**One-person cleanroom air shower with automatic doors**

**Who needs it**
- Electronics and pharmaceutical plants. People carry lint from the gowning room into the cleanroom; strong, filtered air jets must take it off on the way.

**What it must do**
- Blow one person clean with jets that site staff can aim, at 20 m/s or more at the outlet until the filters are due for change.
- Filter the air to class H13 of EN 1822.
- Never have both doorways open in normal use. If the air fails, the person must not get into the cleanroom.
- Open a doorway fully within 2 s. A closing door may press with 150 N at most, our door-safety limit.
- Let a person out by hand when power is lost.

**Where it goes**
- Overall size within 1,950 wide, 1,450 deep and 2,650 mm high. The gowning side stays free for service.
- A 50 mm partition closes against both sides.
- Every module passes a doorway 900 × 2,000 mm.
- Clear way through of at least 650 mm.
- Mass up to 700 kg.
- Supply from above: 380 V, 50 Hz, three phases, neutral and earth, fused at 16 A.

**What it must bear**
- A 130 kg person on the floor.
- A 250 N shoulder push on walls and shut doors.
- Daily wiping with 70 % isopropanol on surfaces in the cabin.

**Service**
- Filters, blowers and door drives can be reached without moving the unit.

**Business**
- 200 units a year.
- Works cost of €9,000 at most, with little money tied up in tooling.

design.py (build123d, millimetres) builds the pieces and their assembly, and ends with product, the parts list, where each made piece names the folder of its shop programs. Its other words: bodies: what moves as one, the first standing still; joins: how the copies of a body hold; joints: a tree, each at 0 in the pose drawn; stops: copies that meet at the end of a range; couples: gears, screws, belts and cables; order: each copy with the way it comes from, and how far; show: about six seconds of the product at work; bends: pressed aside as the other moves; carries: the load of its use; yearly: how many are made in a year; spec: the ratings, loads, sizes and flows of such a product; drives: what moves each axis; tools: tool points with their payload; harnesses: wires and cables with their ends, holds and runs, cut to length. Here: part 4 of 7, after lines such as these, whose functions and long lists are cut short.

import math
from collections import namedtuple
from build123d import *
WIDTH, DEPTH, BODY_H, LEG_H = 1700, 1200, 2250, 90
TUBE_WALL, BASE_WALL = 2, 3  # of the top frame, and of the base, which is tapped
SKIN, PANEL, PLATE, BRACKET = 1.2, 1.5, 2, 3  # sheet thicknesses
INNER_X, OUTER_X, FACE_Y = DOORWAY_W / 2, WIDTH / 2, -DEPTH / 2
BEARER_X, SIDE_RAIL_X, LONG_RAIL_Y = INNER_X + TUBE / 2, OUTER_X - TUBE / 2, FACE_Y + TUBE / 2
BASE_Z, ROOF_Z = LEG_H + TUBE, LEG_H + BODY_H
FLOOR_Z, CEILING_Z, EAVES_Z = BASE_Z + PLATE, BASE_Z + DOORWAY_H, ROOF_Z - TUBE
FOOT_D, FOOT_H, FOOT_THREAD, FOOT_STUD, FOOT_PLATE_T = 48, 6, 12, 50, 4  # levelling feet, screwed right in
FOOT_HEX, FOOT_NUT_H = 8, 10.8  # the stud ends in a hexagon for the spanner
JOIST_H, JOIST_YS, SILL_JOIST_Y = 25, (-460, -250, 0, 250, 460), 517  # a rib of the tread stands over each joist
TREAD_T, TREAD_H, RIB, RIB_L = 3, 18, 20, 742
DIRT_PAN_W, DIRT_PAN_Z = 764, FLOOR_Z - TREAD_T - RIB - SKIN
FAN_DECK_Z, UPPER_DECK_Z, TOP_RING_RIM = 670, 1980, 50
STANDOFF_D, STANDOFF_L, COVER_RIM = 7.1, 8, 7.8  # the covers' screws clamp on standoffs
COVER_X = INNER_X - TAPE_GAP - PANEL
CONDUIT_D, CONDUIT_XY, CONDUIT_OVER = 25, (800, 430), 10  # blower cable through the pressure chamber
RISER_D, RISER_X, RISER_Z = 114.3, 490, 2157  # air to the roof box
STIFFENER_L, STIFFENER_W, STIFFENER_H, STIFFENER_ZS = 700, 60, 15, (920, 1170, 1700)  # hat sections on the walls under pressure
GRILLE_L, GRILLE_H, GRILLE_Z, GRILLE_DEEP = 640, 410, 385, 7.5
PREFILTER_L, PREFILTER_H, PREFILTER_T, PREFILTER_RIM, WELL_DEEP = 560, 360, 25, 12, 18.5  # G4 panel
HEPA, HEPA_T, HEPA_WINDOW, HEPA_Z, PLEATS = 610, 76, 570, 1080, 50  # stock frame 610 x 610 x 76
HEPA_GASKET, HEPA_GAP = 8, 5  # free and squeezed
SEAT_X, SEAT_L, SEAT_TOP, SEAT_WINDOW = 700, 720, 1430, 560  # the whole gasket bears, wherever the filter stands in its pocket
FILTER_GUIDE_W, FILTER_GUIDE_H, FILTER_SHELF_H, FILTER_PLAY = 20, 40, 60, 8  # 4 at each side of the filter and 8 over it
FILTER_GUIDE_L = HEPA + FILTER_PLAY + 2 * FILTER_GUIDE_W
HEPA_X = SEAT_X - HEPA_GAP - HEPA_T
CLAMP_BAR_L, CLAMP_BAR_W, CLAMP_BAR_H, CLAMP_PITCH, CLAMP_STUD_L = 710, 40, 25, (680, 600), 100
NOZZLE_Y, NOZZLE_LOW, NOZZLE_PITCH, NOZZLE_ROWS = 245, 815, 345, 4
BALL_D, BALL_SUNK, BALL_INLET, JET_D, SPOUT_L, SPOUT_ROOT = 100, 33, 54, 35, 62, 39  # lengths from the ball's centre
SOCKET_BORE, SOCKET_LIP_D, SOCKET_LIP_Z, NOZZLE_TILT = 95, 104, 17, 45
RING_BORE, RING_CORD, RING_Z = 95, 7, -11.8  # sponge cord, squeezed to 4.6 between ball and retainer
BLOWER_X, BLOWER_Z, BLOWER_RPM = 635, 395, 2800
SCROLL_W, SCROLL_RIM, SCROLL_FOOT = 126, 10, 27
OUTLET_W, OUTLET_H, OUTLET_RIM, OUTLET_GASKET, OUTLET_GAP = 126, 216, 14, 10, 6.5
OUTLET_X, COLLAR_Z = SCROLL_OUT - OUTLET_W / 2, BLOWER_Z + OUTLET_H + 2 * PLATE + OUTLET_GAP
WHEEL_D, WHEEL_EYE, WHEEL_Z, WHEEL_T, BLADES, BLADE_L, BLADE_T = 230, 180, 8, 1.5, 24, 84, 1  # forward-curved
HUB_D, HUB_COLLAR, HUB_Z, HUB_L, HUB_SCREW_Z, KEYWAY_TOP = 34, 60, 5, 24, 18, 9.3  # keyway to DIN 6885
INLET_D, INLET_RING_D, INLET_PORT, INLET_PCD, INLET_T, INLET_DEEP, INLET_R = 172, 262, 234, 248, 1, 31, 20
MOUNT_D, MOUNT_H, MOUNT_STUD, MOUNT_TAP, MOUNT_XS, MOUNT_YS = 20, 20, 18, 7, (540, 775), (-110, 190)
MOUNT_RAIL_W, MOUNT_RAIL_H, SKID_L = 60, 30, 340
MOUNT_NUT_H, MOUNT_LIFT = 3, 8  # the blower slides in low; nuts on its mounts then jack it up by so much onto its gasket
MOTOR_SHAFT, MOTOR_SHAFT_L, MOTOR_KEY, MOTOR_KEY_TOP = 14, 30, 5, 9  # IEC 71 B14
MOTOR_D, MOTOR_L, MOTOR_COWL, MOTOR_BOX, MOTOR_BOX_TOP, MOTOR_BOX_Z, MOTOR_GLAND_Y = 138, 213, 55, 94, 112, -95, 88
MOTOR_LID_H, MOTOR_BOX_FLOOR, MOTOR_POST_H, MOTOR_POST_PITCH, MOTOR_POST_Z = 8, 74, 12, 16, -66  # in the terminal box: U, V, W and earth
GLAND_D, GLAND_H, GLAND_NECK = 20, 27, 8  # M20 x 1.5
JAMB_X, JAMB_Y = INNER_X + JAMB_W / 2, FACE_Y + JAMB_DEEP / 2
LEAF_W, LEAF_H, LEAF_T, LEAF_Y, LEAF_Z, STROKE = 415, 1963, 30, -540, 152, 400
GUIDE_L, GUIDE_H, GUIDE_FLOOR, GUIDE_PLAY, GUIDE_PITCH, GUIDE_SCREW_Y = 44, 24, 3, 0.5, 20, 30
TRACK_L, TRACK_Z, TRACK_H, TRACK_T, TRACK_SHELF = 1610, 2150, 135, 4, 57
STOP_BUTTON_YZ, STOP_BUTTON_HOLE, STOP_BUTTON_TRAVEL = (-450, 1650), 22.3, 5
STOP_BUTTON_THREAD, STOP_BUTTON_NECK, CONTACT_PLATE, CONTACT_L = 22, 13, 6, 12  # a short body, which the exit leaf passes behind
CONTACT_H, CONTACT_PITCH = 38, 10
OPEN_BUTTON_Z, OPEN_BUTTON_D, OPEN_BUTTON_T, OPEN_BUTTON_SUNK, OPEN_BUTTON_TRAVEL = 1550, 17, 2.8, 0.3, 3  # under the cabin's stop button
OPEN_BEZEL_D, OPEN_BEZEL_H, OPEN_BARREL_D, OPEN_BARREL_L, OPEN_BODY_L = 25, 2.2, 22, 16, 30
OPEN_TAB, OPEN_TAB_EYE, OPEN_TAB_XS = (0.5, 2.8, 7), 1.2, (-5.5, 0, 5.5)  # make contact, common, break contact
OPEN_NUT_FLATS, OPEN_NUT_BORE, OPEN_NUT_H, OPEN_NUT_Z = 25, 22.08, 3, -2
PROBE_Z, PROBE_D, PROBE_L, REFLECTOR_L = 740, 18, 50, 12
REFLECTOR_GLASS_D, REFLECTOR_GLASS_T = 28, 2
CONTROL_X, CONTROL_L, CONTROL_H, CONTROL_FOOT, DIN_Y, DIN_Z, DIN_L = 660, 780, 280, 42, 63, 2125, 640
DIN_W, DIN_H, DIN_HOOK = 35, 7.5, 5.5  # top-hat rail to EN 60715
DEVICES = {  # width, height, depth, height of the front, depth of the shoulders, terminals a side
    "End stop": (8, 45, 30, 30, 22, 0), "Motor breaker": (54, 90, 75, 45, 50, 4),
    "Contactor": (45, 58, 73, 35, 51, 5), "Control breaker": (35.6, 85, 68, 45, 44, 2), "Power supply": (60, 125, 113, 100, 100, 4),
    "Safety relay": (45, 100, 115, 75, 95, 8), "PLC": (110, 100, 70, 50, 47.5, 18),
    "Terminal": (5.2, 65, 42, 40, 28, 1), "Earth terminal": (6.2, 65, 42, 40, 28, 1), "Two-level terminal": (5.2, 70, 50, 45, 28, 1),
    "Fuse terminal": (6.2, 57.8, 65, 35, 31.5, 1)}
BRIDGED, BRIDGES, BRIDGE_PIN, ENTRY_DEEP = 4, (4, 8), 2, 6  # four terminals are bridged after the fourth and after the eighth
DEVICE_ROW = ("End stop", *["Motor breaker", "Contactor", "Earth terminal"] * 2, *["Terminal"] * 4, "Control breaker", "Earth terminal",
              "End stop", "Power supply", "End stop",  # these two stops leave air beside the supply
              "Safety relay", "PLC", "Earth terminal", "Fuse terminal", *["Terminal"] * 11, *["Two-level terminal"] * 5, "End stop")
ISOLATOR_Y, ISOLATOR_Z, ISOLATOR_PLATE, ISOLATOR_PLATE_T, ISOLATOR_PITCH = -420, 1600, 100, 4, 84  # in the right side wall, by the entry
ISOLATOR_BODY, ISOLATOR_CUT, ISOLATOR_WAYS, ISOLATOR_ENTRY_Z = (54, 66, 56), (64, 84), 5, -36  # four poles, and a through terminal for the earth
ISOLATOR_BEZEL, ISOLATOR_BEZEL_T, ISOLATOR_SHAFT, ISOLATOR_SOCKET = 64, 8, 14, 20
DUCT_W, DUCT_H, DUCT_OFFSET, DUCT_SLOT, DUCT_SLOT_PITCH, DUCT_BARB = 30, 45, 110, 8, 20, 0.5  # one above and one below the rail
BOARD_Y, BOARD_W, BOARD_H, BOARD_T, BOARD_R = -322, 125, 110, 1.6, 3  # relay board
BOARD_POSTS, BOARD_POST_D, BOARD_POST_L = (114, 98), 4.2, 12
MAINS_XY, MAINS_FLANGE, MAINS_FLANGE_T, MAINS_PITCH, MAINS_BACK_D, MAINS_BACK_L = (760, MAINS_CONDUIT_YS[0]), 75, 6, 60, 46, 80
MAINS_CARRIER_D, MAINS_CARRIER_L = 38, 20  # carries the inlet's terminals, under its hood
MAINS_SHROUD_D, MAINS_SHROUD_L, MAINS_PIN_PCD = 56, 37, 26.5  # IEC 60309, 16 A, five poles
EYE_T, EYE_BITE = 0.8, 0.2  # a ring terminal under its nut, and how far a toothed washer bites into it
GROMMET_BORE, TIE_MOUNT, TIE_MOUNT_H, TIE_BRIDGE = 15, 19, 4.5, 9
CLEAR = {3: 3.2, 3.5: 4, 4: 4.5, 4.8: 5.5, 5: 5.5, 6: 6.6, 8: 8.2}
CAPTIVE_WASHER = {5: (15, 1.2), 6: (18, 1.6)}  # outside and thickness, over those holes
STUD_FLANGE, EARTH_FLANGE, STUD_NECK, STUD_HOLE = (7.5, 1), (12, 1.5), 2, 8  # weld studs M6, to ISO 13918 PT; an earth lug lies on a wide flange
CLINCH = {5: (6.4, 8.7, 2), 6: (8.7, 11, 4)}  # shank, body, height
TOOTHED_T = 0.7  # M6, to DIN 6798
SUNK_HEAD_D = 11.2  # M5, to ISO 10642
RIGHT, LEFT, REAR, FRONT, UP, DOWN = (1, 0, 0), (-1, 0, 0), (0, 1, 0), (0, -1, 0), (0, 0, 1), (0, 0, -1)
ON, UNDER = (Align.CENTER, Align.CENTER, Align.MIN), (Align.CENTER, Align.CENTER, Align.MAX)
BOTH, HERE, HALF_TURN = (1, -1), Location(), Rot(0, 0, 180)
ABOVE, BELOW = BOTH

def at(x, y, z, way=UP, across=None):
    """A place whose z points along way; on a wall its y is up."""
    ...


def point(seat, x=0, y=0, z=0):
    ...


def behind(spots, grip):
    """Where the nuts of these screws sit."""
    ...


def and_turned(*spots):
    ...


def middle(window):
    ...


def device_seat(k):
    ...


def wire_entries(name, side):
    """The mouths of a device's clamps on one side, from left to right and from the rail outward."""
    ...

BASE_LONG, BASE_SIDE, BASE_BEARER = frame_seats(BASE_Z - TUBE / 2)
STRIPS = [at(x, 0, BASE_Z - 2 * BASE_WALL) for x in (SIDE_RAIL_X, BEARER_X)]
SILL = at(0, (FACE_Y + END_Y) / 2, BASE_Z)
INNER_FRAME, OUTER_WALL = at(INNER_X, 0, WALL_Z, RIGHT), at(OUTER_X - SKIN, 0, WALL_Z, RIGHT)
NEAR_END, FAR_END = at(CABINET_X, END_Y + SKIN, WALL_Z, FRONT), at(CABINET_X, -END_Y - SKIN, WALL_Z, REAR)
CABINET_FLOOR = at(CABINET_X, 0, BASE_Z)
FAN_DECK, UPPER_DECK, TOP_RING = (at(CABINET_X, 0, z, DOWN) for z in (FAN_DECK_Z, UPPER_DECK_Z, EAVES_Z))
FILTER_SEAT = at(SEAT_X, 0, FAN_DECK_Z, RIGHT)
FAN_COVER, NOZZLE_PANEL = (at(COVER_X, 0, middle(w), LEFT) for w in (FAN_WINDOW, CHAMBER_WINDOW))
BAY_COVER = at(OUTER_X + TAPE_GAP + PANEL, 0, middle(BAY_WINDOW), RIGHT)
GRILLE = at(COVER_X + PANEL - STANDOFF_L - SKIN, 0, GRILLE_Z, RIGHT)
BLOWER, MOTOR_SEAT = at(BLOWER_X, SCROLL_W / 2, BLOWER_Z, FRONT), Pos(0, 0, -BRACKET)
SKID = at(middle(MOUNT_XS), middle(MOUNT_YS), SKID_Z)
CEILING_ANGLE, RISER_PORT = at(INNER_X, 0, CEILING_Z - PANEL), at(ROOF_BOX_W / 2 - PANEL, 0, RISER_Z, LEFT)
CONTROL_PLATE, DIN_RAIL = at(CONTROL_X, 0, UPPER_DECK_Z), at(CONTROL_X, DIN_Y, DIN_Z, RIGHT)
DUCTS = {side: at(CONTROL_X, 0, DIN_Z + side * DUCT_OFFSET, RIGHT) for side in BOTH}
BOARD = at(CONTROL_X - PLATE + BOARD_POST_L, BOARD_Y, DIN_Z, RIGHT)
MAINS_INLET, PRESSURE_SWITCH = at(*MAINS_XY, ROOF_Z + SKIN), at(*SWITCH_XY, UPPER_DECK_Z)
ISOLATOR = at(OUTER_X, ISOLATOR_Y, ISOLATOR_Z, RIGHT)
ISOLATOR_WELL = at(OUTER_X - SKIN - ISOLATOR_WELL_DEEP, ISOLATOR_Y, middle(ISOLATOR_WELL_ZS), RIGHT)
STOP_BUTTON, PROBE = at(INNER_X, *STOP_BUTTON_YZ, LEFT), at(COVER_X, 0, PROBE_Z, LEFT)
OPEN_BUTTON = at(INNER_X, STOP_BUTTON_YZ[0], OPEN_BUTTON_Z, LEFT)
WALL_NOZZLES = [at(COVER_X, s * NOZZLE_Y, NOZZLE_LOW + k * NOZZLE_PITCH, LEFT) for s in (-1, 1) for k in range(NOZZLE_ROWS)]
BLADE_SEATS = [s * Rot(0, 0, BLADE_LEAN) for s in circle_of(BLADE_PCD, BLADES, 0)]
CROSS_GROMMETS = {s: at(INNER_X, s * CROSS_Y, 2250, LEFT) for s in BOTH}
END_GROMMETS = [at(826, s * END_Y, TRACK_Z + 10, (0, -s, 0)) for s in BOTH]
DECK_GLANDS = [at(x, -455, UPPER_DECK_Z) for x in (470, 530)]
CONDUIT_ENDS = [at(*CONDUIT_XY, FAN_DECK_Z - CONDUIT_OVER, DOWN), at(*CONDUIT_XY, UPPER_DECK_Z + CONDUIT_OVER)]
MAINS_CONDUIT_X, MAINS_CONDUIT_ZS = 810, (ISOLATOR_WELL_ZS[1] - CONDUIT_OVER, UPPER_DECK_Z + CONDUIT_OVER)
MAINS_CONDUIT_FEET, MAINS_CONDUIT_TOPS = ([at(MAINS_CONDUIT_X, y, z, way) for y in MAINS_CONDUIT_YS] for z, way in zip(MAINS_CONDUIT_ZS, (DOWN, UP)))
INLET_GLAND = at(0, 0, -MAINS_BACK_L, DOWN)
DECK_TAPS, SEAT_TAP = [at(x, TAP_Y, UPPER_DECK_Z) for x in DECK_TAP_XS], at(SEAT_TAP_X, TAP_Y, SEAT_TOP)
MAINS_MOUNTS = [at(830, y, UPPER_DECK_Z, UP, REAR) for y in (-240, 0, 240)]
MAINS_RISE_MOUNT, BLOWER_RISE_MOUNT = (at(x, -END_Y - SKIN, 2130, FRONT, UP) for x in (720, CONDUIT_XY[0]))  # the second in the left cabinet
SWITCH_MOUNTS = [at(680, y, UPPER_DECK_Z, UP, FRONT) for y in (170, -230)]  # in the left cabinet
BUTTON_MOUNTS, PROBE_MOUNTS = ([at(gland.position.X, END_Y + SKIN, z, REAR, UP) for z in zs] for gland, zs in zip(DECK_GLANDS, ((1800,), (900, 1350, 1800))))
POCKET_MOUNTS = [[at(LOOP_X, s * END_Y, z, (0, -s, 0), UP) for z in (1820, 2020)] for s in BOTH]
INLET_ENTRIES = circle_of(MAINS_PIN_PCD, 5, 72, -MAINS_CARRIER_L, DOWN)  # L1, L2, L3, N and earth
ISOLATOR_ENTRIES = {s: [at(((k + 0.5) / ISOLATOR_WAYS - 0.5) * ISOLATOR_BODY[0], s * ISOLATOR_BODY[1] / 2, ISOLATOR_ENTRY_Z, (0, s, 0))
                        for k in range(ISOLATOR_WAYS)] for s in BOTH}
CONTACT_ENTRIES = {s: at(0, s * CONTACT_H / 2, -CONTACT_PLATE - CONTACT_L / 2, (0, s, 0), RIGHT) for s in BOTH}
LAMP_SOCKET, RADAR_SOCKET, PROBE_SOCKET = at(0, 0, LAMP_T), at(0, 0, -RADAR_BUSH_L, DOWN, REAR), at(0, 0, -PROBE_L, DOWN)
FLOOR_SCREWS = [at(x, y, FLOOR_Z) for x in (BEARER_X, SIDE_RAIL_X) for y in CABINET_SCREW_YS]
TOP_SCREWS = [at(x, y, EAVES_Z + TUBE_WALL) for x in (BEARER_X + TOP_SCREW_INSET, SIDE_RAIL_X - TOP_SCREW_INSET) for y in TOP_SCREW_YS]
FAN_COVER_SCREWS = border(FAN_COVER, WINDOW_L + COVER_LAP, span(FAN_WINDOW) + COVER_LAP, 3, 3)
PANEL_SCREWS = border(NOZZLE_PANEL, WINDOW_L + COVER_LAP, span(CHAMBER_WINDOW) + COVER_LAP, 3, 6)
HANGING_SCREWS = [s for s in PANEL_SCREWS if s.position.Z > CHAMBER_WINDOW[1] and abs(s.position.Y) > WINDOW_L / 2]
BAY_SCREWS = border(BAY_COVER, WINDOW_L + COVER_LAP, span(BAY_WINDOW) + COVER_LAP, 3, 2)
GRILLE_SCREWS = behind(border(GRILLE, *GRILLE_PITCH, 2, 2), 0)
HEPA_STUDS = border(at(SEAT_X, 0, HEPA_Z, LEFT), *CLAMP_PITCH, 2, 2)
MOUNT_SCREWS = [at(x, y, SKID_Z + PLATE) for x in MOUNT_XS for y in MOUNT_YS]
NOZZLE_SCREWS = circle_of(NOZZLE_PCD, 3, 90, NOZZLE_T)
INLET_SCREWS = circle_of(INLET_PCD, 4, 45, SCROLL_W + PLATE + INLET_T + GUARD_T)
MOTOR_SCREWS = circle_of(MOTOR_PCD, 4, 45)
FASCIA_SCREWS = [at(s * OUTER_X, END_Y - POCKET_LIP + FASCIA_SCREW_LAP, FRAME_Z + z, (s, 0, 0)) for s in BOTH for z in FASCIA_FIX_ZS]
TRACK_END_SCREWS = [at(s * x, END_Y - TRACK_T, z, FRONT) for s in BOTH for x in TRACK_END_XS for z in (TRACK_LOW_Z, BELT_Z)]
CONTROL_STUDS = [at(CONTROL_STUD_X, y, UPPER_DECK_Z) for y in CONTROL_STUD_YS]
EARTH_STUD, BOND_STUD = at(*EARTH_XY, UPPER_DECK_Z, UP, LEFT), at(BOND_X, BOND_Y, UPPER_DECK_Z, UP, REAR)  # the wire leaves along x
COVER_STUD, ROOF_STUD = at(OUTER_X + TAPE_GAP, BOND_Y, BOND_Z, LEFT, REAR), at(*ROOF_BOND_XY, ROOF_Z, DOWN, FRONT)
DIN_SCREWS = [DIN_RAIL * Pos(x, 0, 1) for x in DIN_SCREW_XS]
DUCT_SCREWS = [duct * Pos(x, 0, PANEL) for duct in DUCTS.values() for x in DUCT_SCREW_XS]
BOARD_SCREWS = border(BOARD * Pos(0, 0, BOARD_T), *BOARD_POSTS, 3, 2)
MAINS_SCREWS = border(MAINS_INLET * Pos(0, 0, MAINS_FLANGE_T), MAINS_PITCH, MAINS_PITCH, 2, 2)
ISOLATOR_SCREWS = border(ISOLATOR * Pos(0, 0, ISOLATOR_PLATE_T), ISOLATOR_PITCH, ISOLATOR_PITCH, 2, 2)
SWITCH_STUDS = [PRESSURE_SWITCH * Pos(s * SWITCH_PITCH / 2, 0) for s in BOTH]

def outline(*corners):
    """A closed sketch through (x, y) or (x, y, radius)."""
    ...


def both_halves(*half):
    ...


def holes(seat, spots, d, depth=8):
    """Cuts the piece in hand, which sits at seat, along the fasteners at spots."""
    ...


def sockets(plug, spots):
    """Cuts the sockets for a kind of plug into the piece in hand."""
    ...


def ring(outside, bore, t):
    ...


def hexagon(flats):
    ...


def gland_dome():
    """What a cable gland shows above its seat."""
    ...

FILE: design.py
def make_wire_duct():
    y, barb = DUCT_W / 2, DUCT_H - PANEL
    with BuildPart() as duct:
        extrude(Plane.YZ * both_halves((y, 0), (y, barb), (y + DUCT_BARB, barb), (y, DUCT_H), (y - PANEL, DUCT_H), (y - PANEL, PANEL)),
                CONTROL_L / 2, both=True)
        with Locations((0, 0, 2 * PANEL)):
            with GridLocations(DUCT_SLOT_PITCH, 0, CONTROL_L // DUCT_SLOT_PITCH - 1, 1):
                Box(DUCT_SLOT, 2 * DUCT_W, DUCT_H, align=ON, mode=Mode.SUBTRACT)
        holes(DUCTS[ABOVE], DUCT_SCREWS, CLEAR[4])
    return duct.part


def make_duct_cover():
    y, leg, barb = DUCT_W / 2, DUCT_W / 2 + DUCT_BARB, DUCT_H - PANEL
    with BuildPart() as lid:
        extrude(Plane.YZ * both_halves((leg, DUCT_H), (leg, barb), (y, barb), (leg, barb - 2), (leg + 1, barb - 2), (leg + 1, DUCT_H + SKIN)),
                CONTROL_L / 2, both=True)
    return lid.part


def make_relay_board():
    with BuildPart() as board:
        with BuildSketch():
            RectangleRounded(BOARD_W, BOARD_H, BOARD_R)
        extrude(amount=BOARD_T)
        holes(BOARD, BOARD_SCREWS, CLEAR[3])
    return board.part


def make_rail_device(name):
    w, h, deep, front, shoulder, poles = DEVICES[name]
    with BuildPart() as device:
        Box(w, h, shoulder + DIN_HOOK, align=ON)
        Box(w, front, deep + DIN_HOOK, align=ON)
        Box(w, DIN_W - 3, DIN_HOOK, align=ON, mode=Mode.SUBTRACT)
        with Locations((0, 0, DIN_HOOK)):
            Box(w, DIN_W + 0.2, 1.2, align=UNDER, mode=Mode.SUBTRACT)
        if poles:
            entries = wire_entries(name, ABOVE) + wire_entries(name, BELOW)
            with Locations(*entries):
                Box(max(w / poles / 2, 4), 6, ENTRY_DEEP, align=UNDER, mode=Mode.SUBTRACT)
            floors = [point(entry, z=-ENTRY_DEEP) for entry in entries]
            with Locations(*[(x, y, DIN_HOOK + (shoulder if z < shoulder + DIN_HOOK else deep)) for x, y, z in floors]):
                Cylinder(min(0.3 * w / poles, 3), 3, align=UNDER, mode=Mode.SUBTRACT)  # their screws lie in these wells
        with Locations((0, 0, deep + DIN_HOOK)):
            device_front(name, w, front)
    return device.part


def device_front(name, w, h):
    if name == "Motor breaker":
        Cylinder(w / 3, 3, align=ON)
        Box(6, 0.6 * w, 14, align=ON)  # rotary handle
    elif name == "Control breaker":
        Box(w - 6, 7, 9, align=ON)  # toggle
    elif name == "Contactor":
        Box(w / 4, h / 3, 2, align=UNDER, mode=Mode.SUBTRACT)  # shows the armature
    elif name == "Power supply":
        with GridLocations(0, h / 10, 1, 8):
            Box(0.7 * w, 3, 2, align=UNDER, mode=Mode.SUBTRACT)  # vents
    elif name in ("PLC", "Safety relay"):
        with GridLocations(0, 0.7 * h, 1, 2):
            Box(0.8 * w, 4, 0.6, align=UNDER, mode=Mode.SUBTRACT)  # status windows
    elif name == "Terminal":
        Cylinder(BRIDGE_PIN / 2, 10, align=UNDER, mode=Mode.SUBTRACT)


def make_terminal_bridge():
    pitch = DEVICES["Terminal"][0]
    with BuildPart() as bridge:
        Box(BRIDGED * pitch - 1, 3, 4, align=ON)
        with GridLocations(pitch, 0, BRIDGED, 1):
            Cylinder(BRIDGE_PIN / 2, 9, align=UNDER)
    return bridge.part


def make_isolator():
    with BuildPart() as switch:
        for side, t in ((ISOLATOR_PLATE, ISOLATOR_PLATE_T), (ISOLATOR_BEZEL, ISOLATOR_BEZEL_T)):
            with BuildSketch():
                RectangleRounded(side, side, 6)
            extrude(amount=t)
        Box(*ISOLATOR_BODY, align=UNDER)
        with Locations(*ISOLATOR_ENTRIES[ABOVE], *ISOLATOR_ENTRIES[BELOW]):
            Box(6, 6, ENTRY_DEEP, align=UNDER, mode=Mode.SUBTRACT)  # wire entries
        holes(HERE, [Pos(0, 0, ISOLATOR_BEZEL_T)], ISOLATOR_SHAFT + 0.2, ISOLATOR_SOCKET)
        holes(ISOLATOR, ISOLATOR_SCREWS, CLEAR[3.5])
    return switch.part


def make_isolator_handle():
    with BuildPart() as handle:
        Box(12, 50, 24, align=ON)
        fillet(handle.edges().filter_by(Axis.Z), 5)
        Cylinder(27, 8, align=ON)
        Cylinder(ISOLATOR_SHAFT / 2, ISOLATOR_SOCKET, align=UNDER)
        holes(HERE, [at(6, s * 10, 16, RIGHT) for s in BOTH], 8, 14)  # for padlocks
    return handle.part


def make_stop_button_body():
    with BuildPart() as body:
        Cylinder(14.75, 11, align=ON)
        fillet(body.edges().group_by(Axis.Z)[-1], 1.2)
        Cylinder(STOP_BUTTON_THREAD / 2, STOP_BUTTON_NECK, align=UNDER)
        holes(HERE, [Pos(0, 0, 11)], 18.3, STOP_BUTTON_TRAVEL + 3)
    return body.part


def make_stop_button_head():
    with BuildPart() as head:
        with Locations((0, 0, 20)):
            Cylinder(15, 19, align=ON)
            fillet(head.edges().group_by(Axis.Z)[-1], 9.5)
            Cylinder(9, 12, align=UNDER)
    return head.part


def make_stop_button_nut():
    return ring(29, STOP_BUTTON_THREAD, 6)


def make_stop_button_contacts():
    with BuildPart() as contacts:
        Box(29.5, 29.5, CONTACT_PLATE, align=UNDER)
        with Locations(*[(s * CONTACT_PITCH / 2, 0, -CONTACT_PLATE) for s in BOTH]):
            Box(CONTACT_PITCH - 0.3, CONTACT_H, CONTACT_L, align=UNDER)
        with Locations(*CONTACT_ENTRIES.values()):
            with GridLocations(CONTACT_PITCH, 0, 2, 1):
                Box(5, 5, ENTRY_DEEP, align=UNDER, mode=Mode.SUBTRACT)  # wire entries
    return contacts.part


def make_open_button_body():
    with BuildPart() as body:
        Cylinder(OPEN_BEZEL_D / 2, OPEN_BEZEL_H, align=ON)
        chamfer(body.edges().group_by(Axis.Z)[-1], 0.8)
        Cylinder(OPEN_BARREL_D / 2, OPEN_BARREL_L, align=UNDER)
        Cylinder(OPEN_BARREL_D / 2 - 1, OPEN_BODY_L, align=UNDER)
        with Locations(*[(x, 0, -OPEN_BODY_L) for x in OPEN_TAB_XS]):
            Box(*OPEN_TAB, align=UNDER)
        with Locations(at(0, 0, 2 - OPEN_BODY_L - OPEN_TAB[2], RIGHT)):
            Cylinder(OPEN_TAB_EYE / 2, OPEN_BARREL_D, mode=Mode.SUBTRACT)
        with Locations((0, 0, -OPEN_BUTTON_SUNK - OPEN_BUTTON_TRAVEL - 0.1)):
            Cylinder(OPEN_BUTTON_D / 2 + 0.1, OPEN_BARREL_L, align=ON, mode=Mode.SUBTRACT)
    return body.part


def make_open_button_head():
    with BuildPart() as head:
        with Locations((0, 0, -OPEN_BUTTON_SUNK)):
            Cylinder(OPEN_BUTTON_D / 2, OPEN_BUTTON_T, align=ON)
        fillet(head.edges().group_by(Axis.Z)[-1], 0.25)
    return head.part


def make_open_button_nut():
    with BuildPart() as nut:
        with Locations((0, 0, OPEN_NUT_Z - OPEN_NUT_H)):
            add(make_nut(OPEN_NUT_BORE, OPEN_NUT_FLATS, OPEN_NUT_H))
    return nut.part


def barrel(head, length):
    with BuildPart() as body:
        Cylinder(head / 2, 4, align=ON)
        fillet(body.edges().group_by(Axis.Z)[-1], 2)
        Cylinder(PROBE_D / 2, length, align=UNDER)
    return body.part


def make_optical_probe():
    with BuildPart() as probe:
        add(barrel(24, PROBE_L))
        sockets("M12 4", [PROBE_SOCKET])
    return probe.part


def make_reflector():
    with BuildPart() as reflector:
        add(barrel(34, REFLECTOR_L))
        holes(HERE, [Pos(0, 0, 4)], REFLECTOR_GLASS_D, REFLECTOR_GLASS_T)
    return reflector.part


def make_reflector_glass():
    """Flush with the housing, it keeps alcohol from the prisms."""
    with BuildPart() as glass:
        with Locations((0, 0, 4)):
            Cylinder(REFLECTOR_GLASS_D / 2, REFLECTOR_GLASS_T, align=UNDER)
    return glass.part


def make_cable_gland(bore):
    with BuildPart() as gland:
        add(gland_dome())
        Cylinder(GLAND_D / 2, GLAND_NECK, align=UNDER)
        Hole(bore / 2)  # its seal, drawn up on the cable
    return gland.part


def make_conduit_bush(d, wall, bore):
    with BuildPart() as bush:
        Cylinder(d / 2 + 1, 3, align=ON)
        fillet(bush.edges().group_by(Axis.Z)[-1], 1.5)
        Cylinder(d / 2 - wall, CONDUIT_OVER, align=UNDER)
        Hole(bore / 2)
    return bush.part


def make_tie_mount():
    with BuildPart() as mount:
        with BuildSketch():
            RectangleRounded(TIE_MOUNT, TIE_MOUNT, 2)
        extrude(amount=PANEL)
        Box(TIE_BRIDGE, TIE_BRIDGE, TIE_MOUNT_H, align=ON)
        with Locations((0, 0, PANEL)):
            Box(5, TIE_BRIDGE, 1.8, align=ON, mode=Mode.SUBTRACT)  # the tie passes here
    return mount.part


def make_mains_inlet():
    with BuildPart() as inlet:
        with BuildSketch():
            RectangleRounded(MAINS_FLANGE, MAINS_FLANGE, 7)
        extrude(amount=MAINS_FLANGE_T)
        Cylinder(MAINS_CARRIER_D / 2, MAINS_CARRIER_L, align=UNDER)
        with Locations((0, 0, MAINS_FLANGE_T)):
            add(ring(MAINS_SHROUD_D, MAINS_SHROUD_D - 6, MAINS_SHROUD_L))
            with PolarLocations(MAINS_PIN_PCD / 2, 5):
                Cylinder(2.5, MAINS_SHROUD_L - 1, align=ON)
            with Locations((MAINS_PIN_PCD / 2, 0), (MAINS_SHROUD_D / 2 + 1, 0)):
                Cylinder(3.5, MAINS_SHROUD_L, align=ON)  # earth pin and key
        holes(MAINS_INLET, MAINS_SCREWS, CLEAR[4])
        holes(HERE, INLET_ENTRIES, 5, ENTRY_DEEP)
    return inlet.part

def make_mains_inlet_hood():
    with BuildPart() as hood:
        Cylinder(MAINS_BACK_D / 2, MAINS_BACK_L, align=UNDER)
        fillet(hood.edges().group_by(Axis.Z)[0], 4)
        holes(HERE, [HERE], MAINS_CARRIER_D, MAINS_BACK_L - GLAND_NECK)
        holes(HERE, [INLET_GLAND], GLAND_D, GLAND_NECK)
    return hood.part


def grommet_blank(hole, wall):
    r = hole / 2
    with BuildPart() as grommet:
        revolve(Plane.XZ * outline((0, 2), (r + 2.5, 2, 1), (r + 2.5, 0), (r, 0), (r, -wall), (r + 1, -wall), (r - 0.5, -wall - 3), (0, -wall - 3)))
    return grommet.part


def make_blind_grommet():
    return grommet_blank(GLAND_D, SKIN)


def make_grommet(hole, wall, bore):
    with BuildPart() as grommet:
        add(grommet_blank(hole, wall))
        Hole(bore / 2)
    return grommet.part


# ---------------------------------------------------------------- Fasteners

def shank(d, length):
    with BuildPart() as pin:
        Cylinder(d / 2, length, align=UNDER)
        chamfer(pin.edges().group_by(Axis.Z)[0], 0.5)
    return pin.part


def make_button_screw(d, length):
    head, h, key = {3: (5.7, 1.65, 2), 4: (7.6, 2.2, 2.5), 5: (9.5, 2.75, 3), 6: (10.5, 3.3, 4)}[d]
    with BuildPart() as screw:
        with BuildSketch(Plane.XZ):
            with BuildLine():
                Polyline((0.6 * key, h), (0, h), (0, 0), (head / 2, 0), (head / 2, 0.15 * h))
                RadiusArc((0.6 * key, h), (head / 2, 0.15 * h), 0.55 * head)
            make_face()
        revolve()
        add(shank(d, length))
        extrude(Plane.XY.offset(h) * hexagon(key), -0.6 * h, mode=Mode.SUBTRACT)
    return screw.part


def make_washer_screw(d, length):
    outside, t = CAPTIVE_WASHER[d]
    with BuildPart() as screw:
        Cylinder(outside / 2, t, align=ON)
        with Locations((0, 0, t)):
            add(make_button_screw(d, length))
    return screw.part


def make_countersunk_screw(d, length):
    with BuildPart() as screw:
        Cone(d / 2, SUNK_HEAD_D / 2, (SUNK_HEAD_D - d) / 2, align=UNDER)
        add(shank(d, length))
        extrude(hexagon(0.6 * d), -0.4 * d, mode=Mode.SUBTRACT)
    return screw.part


def make_cap_screw(d, length):
    head, key = {5: (8.5, 4), 6: (10, 5), 8: (13, 6)}[d]
    with BuildPart() as screw:
        Cylinder(head / 2, d, align=ON)
        add(shank(d, length))
        extrude(Plane.XY.offset(d) * hexagon(key), -0.55 * d, mode=Mode.SUBTRACT)
    return screw.part


def make_hex_screw(d, length, flats, h):
    with BuildPart() as screw:
        extrude(hexagon(flats), h)
        add(shank(d, length))
    return screw.part


def make_set_screw(d, length):
    with BuildPart() as screw:
        add(shank(d, length))
        extrude(hexagon(d / 2), -0.39 * length, mode=Mode.SUBTRACT)
    return screw.part


def make_tapping_screw(d, length):
    head, h = 0.95 * d, 0.83 * d
    with BuildPart() as screw:
        revolve(Plane.XZ * outline((0, -length), (0.1 * d, -length), (d / 2, 0.8 * d - length), (d / 2, 0), (head, 0), (head, h, 0.45 * d), (0, h)))
        with Locations(Pos(0, 0, h), Location((0, 0, h), 90)):
            Box(0.9 * d, 0.2 * d, h, mode=Mode.SUBTRACT)
    return screw.part


def make_nut(d, flats, h):
    with BuildPart() as nut:
        extrude(hexagon(flats), h)
        Hole(d / 2)
    return nut.part


def make_nylon_insert_nut(d, flats, h, over_all):
    with BuildPart() as nut:
        add(make_nut(d, flats, h))
        add(ring(0.9 * flats, d, over_all))
    return nut.part


def make_flange_nut(d, flats, h, flange):
    with BuildPart() as nut:
        add(make_nut(d, flats, h))
        revolve(Plane.XZ * outline((d / 2, 0), (flange / 2, 0), (flange / 2, 1.1), (flats / 2, 2), (d / 2, 2)))
    return nut.part


def make_clinch_nut(d):
    neck, body, h = CLINCH[d]
    with BuildPart() as nut:
        Cylinder(body / 2, h, align=ON)
        Cylinder(neck / 2, 0.9, align=UNDER)
        Hole(d / 2)
    return nut.part


def make_standoff(d, outside, length):
    return ring(outside, d, length)


def make_clinch_stud(d, length):
    with BuildPart() as stud:
        Cylinder(d / 2, length, align=ON)
        chamfer(stud.edges().group_by(Axis.Z)[-1], 0.6)
    return stud.part


def make_weld_stud(d, length, flange=STUD_FLANGE):
    with BuildPart() as stud:
        add(make_clinch_stud(d, length))
        Cylinder(flange[0] / 2, flange[1], align=ON)
    return stud.part


def make_earth_nut():
    with BuildPart() as nut:
        add(ring(11, 6.4, TOOTHED_T))  # its captive washer
        with PolarLocations(5.5, 12):
            Box(2.4, 1, TOOTHED_T, align=ON, mode=Mode.SUBTRACT)
        with Locations((0, 0, TOOTHED_T)):
            add(make_nut(6, 10, 5.2))
    return nut.part


# ---------------------------------------------------------------- Where each copy goes, in the order of assembly

places, groups, bodies, laid_after = {}, [], {"frame": []}, {}
joins, joints, stops, couples, drives, bends = [], [], [], [], [], []


def numbers(vector):
    return [round(c, 3) + 0 for c in Vector(vector)]


class Stage:
    """A run of assembly steps. Places and ways are given in its own frame; a move is a way out and a distance."""

    def __init__(self, frame=HERE, body="frame"):
        self.frame, self.body, self.steps = frame, body, []

    def aside(self, frame=HERE, body=None):
        return Stage(self.frame * frame, body or self.body)

    def point(self, point):
        return numbers((self.frame * Pos(point)).position)

    def way(self, way):
        return numbers((self.frame * Pos(way)).position - self.frame.position)

    def enter(self, name, spots, body=None):
        known = places.setdefault(name, [])
        before = len(known)
        known += [self.frame * s for s in (spots if isinstance(spots, list) else [spots])]
        names = [f"{name}-{k + 1}" for k in range(before, len(known))]
        bodies.setdefault(body or self.body, []).extend(names)
        return names

    def step(self, names, *moves):
        step = {"put": list(names)}
        if len(moves) == 2:
            step.update({"from": self.way(moves[0]), "travel": moves[1]})
        elif moves:
            step["path"] = [self.way(Vector(way) * far) for way, far in zip(moves[::2], moves[1::2])]
        self.steps.append(step)
        return names

    def put(self, name, spots, *moves, body=None):
        return self.step(self.enter(name, spots, body), *moves)

    def insert(self, name, spots, travel=20, *moves):
        """Each copy ends its way in along its own axis."""
        ways = [tuple(numbers(Plane(s).z_dir)) for s in spots]
        names = self.enter(name, spots)
        for way in dict.fromkeys(ways):
            self.step([n for n, w in zip(names, ways) if w == way], way, travel, *moves)
        return names

    def fit(self, title, other, *moves):
        groups.append(title)
        name = f"{title} {groups.count(title)}"
        self.steps.append({"group": name, "steps": other.steps})
        self.step(["@" + name], *moves)

    def lay(self, *harnesses):
        """These harnesses are laid next."""
        laid_after.update(dict.fromkeys(harnesses, self.steps[-1]["put"][0]))

    def sheet(self, name, seat, *moves, m5=(), m6=(), posts=()):
        """A piece of sheet, with its clinch nuts and standoffs pressed in first."""
        press = self.aside()
        piece = press.put(name, seat)
        for nut, spots in (("Clinch nut M5", m5), ("Clinch nut M6", m6), ("Standoff M5x8", posts)):
            join("press", press.insert(nut, list(spots), STANDOFF_L + 1), piece)
        self.fit(name.lower(), press, *moves)
        return piece

    def joint(self, name, kind, on, seat, axis=UP, **more):
        """The body of that name moves about or along an axis of seat."""
        local = self.aside(seat)
        joints.append({"name": name, "type": kind, "on": on, "moves": name, "at": local.point((0, 0, 0)), "axis": local.way(axis), **more})


def join(kind, these, those):
    joins.extend([a, b, kind] for a in these for b in those)
    return these


def join_pairs(kind, these, those):
    joins.extend([a, b, kind] for a, b in zip(these, those))
    return these


def to_the_right(spots):
    return [s for s in spots if s.position.X > 0]


def tube_frame(shop, name, seats, strips=(None, None)):
    tubes = [shop.put(f"{name} long rail", and_turned(seats[0]), UP, 100)]
    for piece, seat, strip in zip((f"{name} side rail", f"{name} bearer"), seats[1:], strips):
        tubes.append([])
        for turn in (HERE, HALF_TURN):
            bench = shop.aside(turn)
            tubes[-1] += join("weld", bench.put(piece, seat), tubes[0])
            if strip:
                join("weld", bench.put("Tapping strip", strip, FRONT, DEPTH), tubes[-1][-1:])
            shop.fit(piece.lower(), bench, UP, 100)
    return tubes


def fit_base(line):
    base = line.aside()
    long_rails, side_rails, bearers = tube_frame(base, "Base", (BASE_LONG, BASE_SIDE, BASE_BEARER), STRIPS)
    joists = [at(0, y, DIRT_PAN_Z - JOIST_H / 2) for y in JOIST_YS] + and_turned(at(0, -SILL_JOIST_Y, BASE_Z - JOIST_H / 2))
    joists = join("weld", base.put("Joist", joists, UP, 100), bearers)
    join("weld", base.put("Dirt pan", Pos(0, 0, DIRT_PAN_Z), UP, 100), joists[:-2])
    sills = join_pairs("weld", base.put("Sill", and_turned(SILL), UP, 100), long_rails)
    join_pairs("weld", sills, joists[-2:])
    join("weld", sills, bearers + side_rails)  # stitched from below
    join_pairs("weld", base.put("Threshold", and_turned(Pos(0, LEAF_Y, FLOOR_Z + GUIDE_FLOOR / 2)), UP, 50), sills)
    corners = [Pos(s * SIDE_RAIL_X, end * LONG_RAIL_Y) for s in BOTH for end in BOTH]
    backs = [at(s * SIDE_RAIL_X, end * FACE_Y, (LEG_H + FOOT_H + FOOT_PLATE_T) / 2, (0, end, 0), UP) for s in BOTH for end in BOTH]
    legs = base.put("Leg", backs, DOWN, 50)
    join_pairs("weld", legs, 2 * long_rails)
    join_pairs("weld", legs, sorted(2 * side_rails))
    for corner, leg in zip(corners, legs):
        foot = base.aside(corner * Pos(0, 0, FOOT_H))
        plate = join("weld", foot.put("Foot plate", HERE), [leg])
        join("weld", foot.put("Nut M12", Pos(0, 0, FOOT_PLATE_T), UP, 20), plate)
        base.fit("foot plate", foot, DOWN, 50)
    base.put("Levelling foot", corners, DOWN, 80)
    for corner, back in zip(corners, backs):
        base.put("Thin nut M12", corner * Pos(0, 0, FOOT_H + FOOT_PLATE_T + FOOT_NUT_H), UP, FOOT_STUD, Plane(back).z_dir, 60)
    join_pairs("glue", base.put("Edge strip", and_turned(Pos(0, JAMB_Y, FLOOR_Z)), UP, 50), sills)
    line.fit("base", base)


def fit_tread(line):
    tread = line.aside()
    plate = tread.put("Tread plate", at(0, 0, FLOOR_Z, DOWN))
    ribs = join("weld", tread.put("Tread rib", [Pos(0, y, FLOOR_Z - TREAD_T - RIB / 2) for y in JOIST_YS], DOWN, 50), plate)
    join("rests", ribs, ["Dirt pan-1"])
    line.fit("tread", tread, UP, 500, FRONT, 1300)


def fit_cabinet(side, with_switchgear):
    shell = side.aside()
    out = (LEFT, 500)
    outer_wall, deck, inner_frame = ("Isolator wall", "Control deck", "Button frame") if with_switchgear else ("Outer wall", "Upper deck", "Inner frame")
    wall = shell.sheet(outer_wall, OUTER_WALL, posts=behind(BAY_SCREWS, PANEL))
    if with_switchgear:
        well = join("weld", shell.put("Isolator well", ISOLATOR_WELL, LEFT, 50), wall)
    join("weld", shell.put("Stiffener", [at(OUTER_X - SKIN, 0, z, LEFT) for z in STIFFENER_ZS], LEFT, 50), wall)
    ends = []
    for name, seat, turn in (("Near end panel", NEAR_END, HERE), ("Far end panel", FAR_END, HALF_TURN)):
        nuts = behind(FASCIA_SCREWS, 2 * SKIN) + behind(TRACK_END_SCREWS, TRACK_T + SKIN)
        ends += shell.sheet(name, seat, *out, m5=to_the_right([turn * s for s in nuts]))
    join("weld", ends, wall)
    floor = shell.put("Cabinet floor", CABINET_FLOOR, *out)
    join("weld", shell.put("Mount rail", [at(x, middle(MOUNT_YS), FLOOR_Z + MOUNT_RAIL_H, DOWN) for x in MOUNT_XS], UP, 50, *out), floor)
    fan_deck = shell.put("Fan deck", FAN_DECK, *out)
    outlet = Pos(BLOWER_X + OUTLET_X, 0)
    collar = join("weld", shell.put("Outlet collar", outlet * at(0, 0, (COLLAR_Z + FAN_DECK_Z - SKIN) / 2, RIGHT, UP), DOWN, 50, *out), fan_deck)
    join("weld", shell.put("Collar flange", outlet * Pos(0, 0, COLLAR_Z - PLATE), DOWN, 50, *out), collar)
    box = shell.aside()
    seat = join("weld", box.put("Filter seat", FILTER_SEAT), wall + fan_deck)
    join("weld", box.insert("Weld stud M6x100", HEPA_STUDS), seat)
    shell.fit("filter seat", box, *out)
    frame, sides = shell.aside(at(SEAT_X, 0, HEPA_Z + FILTER_PLAY / 2, LEFT)), [("Filter shelf", FILTER_SHELF_H), *[("Filter guide", FILTER_GUIDE_H)] * 3]
    guides = [frame.put(name, Rot(0, 0, 90 * k) * Pos(0, (FILTER_GUIDE_W - FILTER_GUIDE_L) / 2, h / 2), UP, 80)[0] for k, (name, h) in enumerate(sides)]
    join("weld", join_pairs("weld", guides, guides[1:] + guides[:1]), seat)
    shell.fit("filter frame", frame, *out)
    upper_deck = shell.put(deck, UPPER_DECK, *out)
    join("press", shell.put("Clinch stud M4x10", [s * Pos(0, 0, -SKIN) for s in SWITCH_STUDS], DOWN, 50, *out), upper_deck)
    join("weld", shell.insert("Earth stud", [EARTH_STUD, BOND_STUD]), upper_deck)
    if with_switchgear:
        join("weld", shell.insert("Weld stud M6x12", CONTROL_STUDS), upper_deck)
        mains = join("weld", shell.put("Mains conduit", [Pos(foot.position) for foot in MAINS_CONDUIT_FEET], UP, 600), well + upper_deck)
    conduit = join("weld", shell.put("Conduit", Pos(*CONDUIT_XY, FAN_DECK_Z - CONDUIT_OVER), UP, 1700), fan_deck + upper_deck)
    inner = shell.sheet(inner_frame, INNER_FRAME, LEFT, 100, posts=behind(FAN_COVER_SCREWS + PANEL_SCREWS, PANEL))
    elbow = shell.aside()
    riser = join("weld", elbow.put("Riser", Pos(RISER_X, 0, UPPER_DECK_Z)), upper_deck)
    join("weld", elbow.put("Riser branch", at(INNER_X + SKIN, 0, RISER_Z, RIGHT, UP), LEFT, 150), riser + inner)
    shell.fit("riser", elbow, RIGHT, 20, UP, 400)
    top = shell.sheet("Top ring", TOP_RING, UP, 100, m6=behind(TOP_SCREWS, TUBE_WALL + PLATE))
    join("weld", floor + fan_deck + upper_deck + top, wall + ends + inner)
    join("weld", ends + shell.put("Ceiling angle", CEILING_ANGLE, LEFT, 50), inner)
    shell.insert("Grommet", list(CROSS_GROMMETS.values()))
    join("press", shell.insert("Conduit bush", CONDUIT_ENDS), conduit)
    if with_switchgear:
        for foot, way, pipe in zip(MAINS_CONDUIT_FEET, (FRONT, REAR), mains):
            to_cut_out = (MAINS_CONDUIT_ZS[0] - ISOLATOR_Z, way, abs(foot.position.Y - ISOLATOR_Y), RIGHT, 100)
            join("press", shell.insert("Mains bush", [foot], *to_cut_out), [pipe])
        shell.insert("Mains gland", MAINS_CONDUIT_TOPS, 60, LEFT, 100, REAR, 50, UP, 400)
    shell.insert("Hose union", DECK_TAPS, 400)
    shell.insert("Hose union", [SEAT_TAP], 40, *out)
    shell.insert("Thin nut M8", behind(DECK_TAPS, SKIN) + behind([SEAT_TAP], PANEL), 30)
    shell.insert("Pressure switch", [PRESSURE_SWITCH], 30, FRONT, 100, UP, 400)
    shell.insert("Nut M4", [s * Pos(0, 0, BRACKET) for s in SWITCH_STUDS])
    side.fit("cabinet", shell, UP, 200)
    for s in BOTH:
        side.insert("Screw M6x10", [f for f in FLOOR_SCREWS if s * f.position.Y > 0], 100, (0, -s, 0), 100, *out)


def fit_blower(side, name):
    blower = side.aside(BLOWER)
    skid = blower.put("Blower skid", BLOWER.inverse() * SKID)
    plates = blower.put("Motor plate", HERE, REAR, 100)
    wrap = blower.put("Scroll wrap", HERE, UP, 200)
    plates += blower.put("Inlet plate", Pos(0, 0, SCROLL_W), REAR, 500)
    outlet = at(OUTLET_X, OUTLET_H, SCROLL_W / 2, REAR)
    flange = join("weld", blower.put("Outlet flange", outlet, REAR, 50), wrap)
    join("weld", plates, skid + wrap + flange)
    join("glue", blower.put("Outlet gasket", outlet * Pos(0, 0, PLATE + (OUTLET_GAP - OUTLET_GASKET) / 2), REAR, 50), flange)
    housing, shaft = blower.enter("Blower motor housing", MOTOR_SEAT), blower.enter("Blower motor shaft", MOTOR_SEAT, name)
    blower.step(housing + shaft + blower.enter("Blower motor cowl", MOTOR_SEAT * Pos(0, 0, -MOTOR_L)), DOWN, 250)
    blower.insert("Screw M6x12", MOTOR_SCREWS, 130)
    wheel = blower.aside(body=name)
    hub = wheel.put("Wheel hub", at(0, 0, HUB_Z, UP, REAR))
    disc = join("weld", wheel.put("Wheel disc", Pos(0, 0, WHEEL_Z), UP, 50), hub)
    blades = wheel.put("Wheel blade", [Pos(0, 0, WHEEL_Z + WHEEL_T) * s for s in BLADE_SEATS], UP, 50)
    join("weld", blades, disc + wheel.put("Wheel ring", Pos(0, 0, WHEEL_Z + WHEEL_T + BLADE_L), UP, 50))
    blower.fit("wheel", wheel, UP, 200)  # balanced after plating
    blower.put("Set screw M6x8", at(0, MOTOR_KEY_TOP + 8, HUB_SCREW_Z, REAR), REAR, 15, body=name)
    blower.put("Inlet ring", Pos(0, 0, SCROLL_W + PLATE), UP, 100)
    blower.put("Inlet guard", Pos(0, 0, SCROLL_W + PLATE + INLET_T), UP, 100)
    blower.insert("Tapping screw 3.5x9.5", INLET_SCREWS)
    side.fit("blower", blower, DOWN, MOUNT_LIFT, LEFT, 500)
    for screw in MOUNT_SCREWS[::-1]:
        foot = side.aside(screw * Pos(0, 0, -PLATE - MOUNT_H))
        foot.put("Rubber mount", HERE)
        for below in (MOUNT_NUT_H, 2 * MOUNT_NUT_H + PLATE):
            foot.put("Thin nut M6", Pos(0, 0, -MOUNT_LIFT - below), DOWN, 20)
        side.fit("mount", foot, REAR if screw.position.Y > 0 else FRONT, 60, UP, 50, LEFT, 500)
    side.insert("Screw M6x8", MOUNT_SCREWS, 20, LEFT, 500)
    side.joint(name, "hinge", "frame", BLOWER)
    drives.append({"joint": name, "by": housing + shaft, "rated": 1.88, "peak": 4.3, "speed": 6 * BLOWER_RPM, "brake": False})


def fit_nozzles(panel, spots):
    for spot in spots:
        name = f"nozzle {len(places.get('Nozzle socket', [])) + 1}"
        nozzle = panel.aside(spot * Pos(0, 0, -BALL_SUNK))
        nozzle.steps = panel.steps
        nozzle.put("Nozzle socket", HERE, UP, 50)
        nozzle.put("Seat ring", HERE, DOWN, 50)
        ball = nozzle.aside(body=name)
        front = ball.put("Ball front", HERE)
        back = join("weld", ball.put("Ball back", HERE, DOWN, 50), front)
        nozzle.fit("ball", ball, DOWN, 120)
        seal = nozzle.put("Friction ring", Pos(0, 0, RING_Z), DOWN, 60)
        nozzle.put("Nozzle retainer", HERE, DOWN, 100)
        panel.insert("Tapping screw 3.5x9.5", [spot * s for s in NOZZLE_SCREWS])
        nozzle.joint(name, "ball", "frame", HERE, range=[-NOZZLE_TILT, NOZZLE_TILT], holds_by=seal + back)


def fit_filters_and_covers(side, eye):
    seat = at(HEPA_X, 0, HEPA_Z, RIGHT)
    side.step(side.enter("HEPA frame", seat) + side.enter("HEPA media", seat)
              + side.enter("HEPA gasket", seat * Pos(0, 0, HEPA_T + (HEPA_GAP - HEPA_GASKET) / 2)), LEFT, 400)
    side.insert("Clamp stop", HEPA_STUDS, 300)
    side.put("Clamp bar", [at(HEPA_X, 0, HEPA_Z + s * CLAMP_PITCH[1] / 2, LEFT) for s in BOTH], LEFT, 300)
    side.insert("Flange nut M6", [s * Pos(0, 0, HEPA_GAP + HEPA_T + PLATE) for s in HEPA_STUDS], 300)

    panel = side.aside()
    sheet = panel.put("Nozzle panel", NOZZLE_PANEL)
    ribs = [at(COVER_X + PANEL, 0, NOZZLE_LOW + (k + 0.5) * NOZZLE_PITCH, RIGHT) for k in range(NOZZLE_ROWS - 1)]
    join("weld", panel.put("Panel rib", ribs, RIGHT, 50), sheet)
    fit_nozzles(panel, WALL_NOZZLES)
    sensor = panel.enter(eye, PROBE)
    if eye == "Reflector":
        sensor += join("glue", panel.enter("Reflector glass", PROBE), sensor)
    panel.step(sensor, LEFT, 80)
    panel.insert("Lock nut M18", behind([PROBE], PANEL), 70)
    join("glue", panel.put("Nozzle panel tape", NOZZLE_PANEL, RIGHT, 100), sheet)
    side.fit("nozzle panel", panel, LEFT, 150)
    side.insert("Screw M5x16", HANGING_SCREWS)
    side.insert("Screw M5x10", [s for s in PANEL_SCREWS if s not in HANGING_SCREWS])

    low = side.aside()
    sheet = low.put("Fan cover", FAN_COVER)
    well = at(COVER_X + PANEL + WELL_DEEP, 0, GRILLE_Z, LEFT)
    join("press", low.insert("Standoff M5x8", behind(GRILLE_SCREWS, SKIN)), sheet)
    join("weld", low.put("Prefilter well", well, RIGHT, 50), sheet)
    join("glue", low.put("Fan cover tape", FAN_COVER, RIGHT, 50), sheet)
    side.fit("fan cover", low, LEFT, 100)
    side.insert("Screw M5x10", FAN_COVER_SCREWS)
    rim, mat = (side.enter(name, well * Pos(0, 0, SKIN)) for name in ("Prefilter frame", "Prefilter media"))
    side.step(rim + join("glue", mat, rim), LEFT, 100)  # wire mesh holds the mat in its frame
    side.put("Return grille", GRILLE, LEFT, 100)
    side.insert("Screw M5x10", GRILLE_SCREWS)


def fit_earth_nuts(stage, studs):
    stage.insert("Earth nut M6", [s * Pos(0, 0, EARTH_FLANGE[1] + EYE_T - EYE_BITE) for s in studs])


def close_terminals(side):
    """Once the blower's cable and the earth wires are on."""
    side.insert("Blower motor lid", [BLOWER * MOTOR_SEAT * at(0, MOTOR_BOX_TOP - MOTOR_LID_H, MOTOR_BOX_Z, REAR)], 30, LEFT, 500)
    fit_earth_nuts(side, [EARTH_STUD, BOND_STUD])


def fit_electrical_cover(side):
    bay = side.aside()
    sheet = bay.put("Electrical cover", BAY_COVER)
    join("weld", bay.insert("Earth stud", [COVER_STUD]), sheet)
    fit_earth_nuts(bay, [COVER_STUD])
    join("glue", bay.put("Electrical cover tape", BAY_COVER, LEFT, 50), sheet)
    side.fit("electrical cover", bay, RIGHT, 100)
    side.insert("Screw M5x10", BAY_SCREWS)


def fit_stop_button(stage, name, seat, *moves):
    out = Plane(seat).z_dir
    pair = stage.step(stage.enter("Stop button body", seat) + stage.enter("Stop button head", seat, name), out, 50)
    stage.insert("Stop button nut", behind([seat], SKIN), 50, *moves)
    stage.put("Stop button contacts", seat * Pos(0, 0, -STOP_BUTTON_NECK), -out, 50, *moves)
    stage.joint(name, "slide", "frame", seat, DOWN, range=[0, STOP_BUTTON_TRAVEL], holds_by=pair)


def fit_gland(stage, name, seat, above=(), below=()):
    stage.insert(name, [seat], 80, *above)
    stage.insert("Lock nut M20", behind([seat], SKIN), 80, *below)


def fit_tie_mounts(stage, spots, ground, travel=10, *moves):
    join("glue", stage.insert("Tie mount", spots, travel, *moves), ground)


def fit_control_plate(line):
    panel = line.aside()
    plate = panel.put("Control plate", CONTROL_PLATE)
    join("press", panel.put("Standoff M3x12", [s * Pos(0, 0, -BOARD_T - BOARD_POST_L) for s in BOARD_SCREWS], LEFT, 20), plate)
    rail = panel.put("DIN rail", DIN_RAIL, RIGHT, 50)
    panel.put("Wire duct", list(DUCTS.values()), RIGHT, 50)
    panel.insert("Screw M4x8", DIN_SCREWS + DUCT_SCREWS, 60)
    row = [panel.enter(name, device_seat(k))[0] for k, name in enumerate(DEVICE_ROW)]
    for device in row[::-1]:
        panel.step([device], REAR, CONTROL_L)  # each also snaps on and off from the front
    join("clamp", [device for device in row if device.startswith("End stop")], rail)
    pitch, _, deep, *_ = DEVICES["Terminal"]
    for first in (row.index(f"Terminal-{k + 1}") for k in BRIDGES):
        seat = device_seat(first) * Pos((1 - BRIDGED) * pitch / 2, 0, deep + DIN_HOOK)
        join("press", panel.insert("Terminal bridge", [seat]), row[first:first + BRIDGED])
    panel.put("Relay board", BOARD, RIGHT, 80)
    panel.insert("Screw M3x8", BOARD_SCREWS)
    panel.lay("Panel mains wiring", "Panel control wiring")
    line.fit("control plate", panel, UP, 400)


def fit_duct_covers(line):
    for k, side in enumerate(BOTH):
        join("snap", line.insert("Duct cover", [DUCTS[side]], 20, (0, 0, -side), 25, RIGHT, 200), [f"Wire duct-{k + 1}"])

def fit_electrics(line):
    fit_control_plate(line)
    line.insert("Flange nut M6", [s * Pos(0, 0, PLATE) for s in CONTROL_STUDS])
    to_cabin = (REAR, 150, LEFT, 300)
    for name, seat in zip(("Cable gland", "Small gland"), DECK_GLANDS):
        fit_gland(line, name, seat, (REAR, 150, UP, 400), to_cabin)
    line.insert("Grommet", [*END_GROMMETS, HALF_TURN * END_GROMMETS[0]])
    line.insert("Blind grommet", [HALF_TURN * END_GROMMETS[1]])
    fit_tie_mounts(line, MAINS_MOUNTS, ["Control deck-1"], 100, RIGHT, 100)
    fit_tie_mounts(line, [HALF_TURN * s for s in SWITCH_MOUNTS], ["Upper deck-1"])
    fit_tie_mounts(line, PROBE_MOUNTS + BUTTON_MOUNTS + POCKET_MOUNTS[0], ["Near end panel-1"])
    fit_tie_mounts(line, [MAINS_RISE_MOUNT], ["Far end panel-1"], 65, UP, 400)
    fit_tie_mounts(line, POCKET_MOUNTS[1], ["Far end panel-1"])
    fit_tie_mounts(line, [HALF_TURN * BLOWER_RISE_MOUNT], ["Far end panel-2"], 150, LEFT, 150)
    fit_stop_button(line, "stop button", STOP_BUTTON, *to_cabin)
    line.step(line.enter("Open button body", OPEN_BUTTON) + line.enter("Open button head", OPEN_BUTTON, "open button"), LEFT, 50)
    line.put("Open button nut", OPEN_BUTTON * Pos(0, 0, -OPEN_NUT_Z - SKIN), RIGHT, 50, *to_cabin)
    line.joint("open button", "slide", "frame", OPEN_BUTTON, DOWN, range=[0, OPEN_BUTTON_TRAVEL])
    line.lay("Mains feed", "Right blower cable", "Right cabinet earth", "Cabin button cable", "Probe cable", "Right hoses", "Left hoses")


def fit_isolator(line):
    pair = line.step(line.enter("Isolator", ISOLATOR) + line.enter("Isolator handle", ISOLATOR * Pos(0, 0, ISOLATOR_BEZEL_T), "isolator"), RIGHT, 100)
    line.insert("Tapping screw 3.5x9.5", ISOLATOR_SCREWS)
    line.joint("isolator", "hinge", "frame", ISOLATOR, range=[0, 90], holds_by=pair)
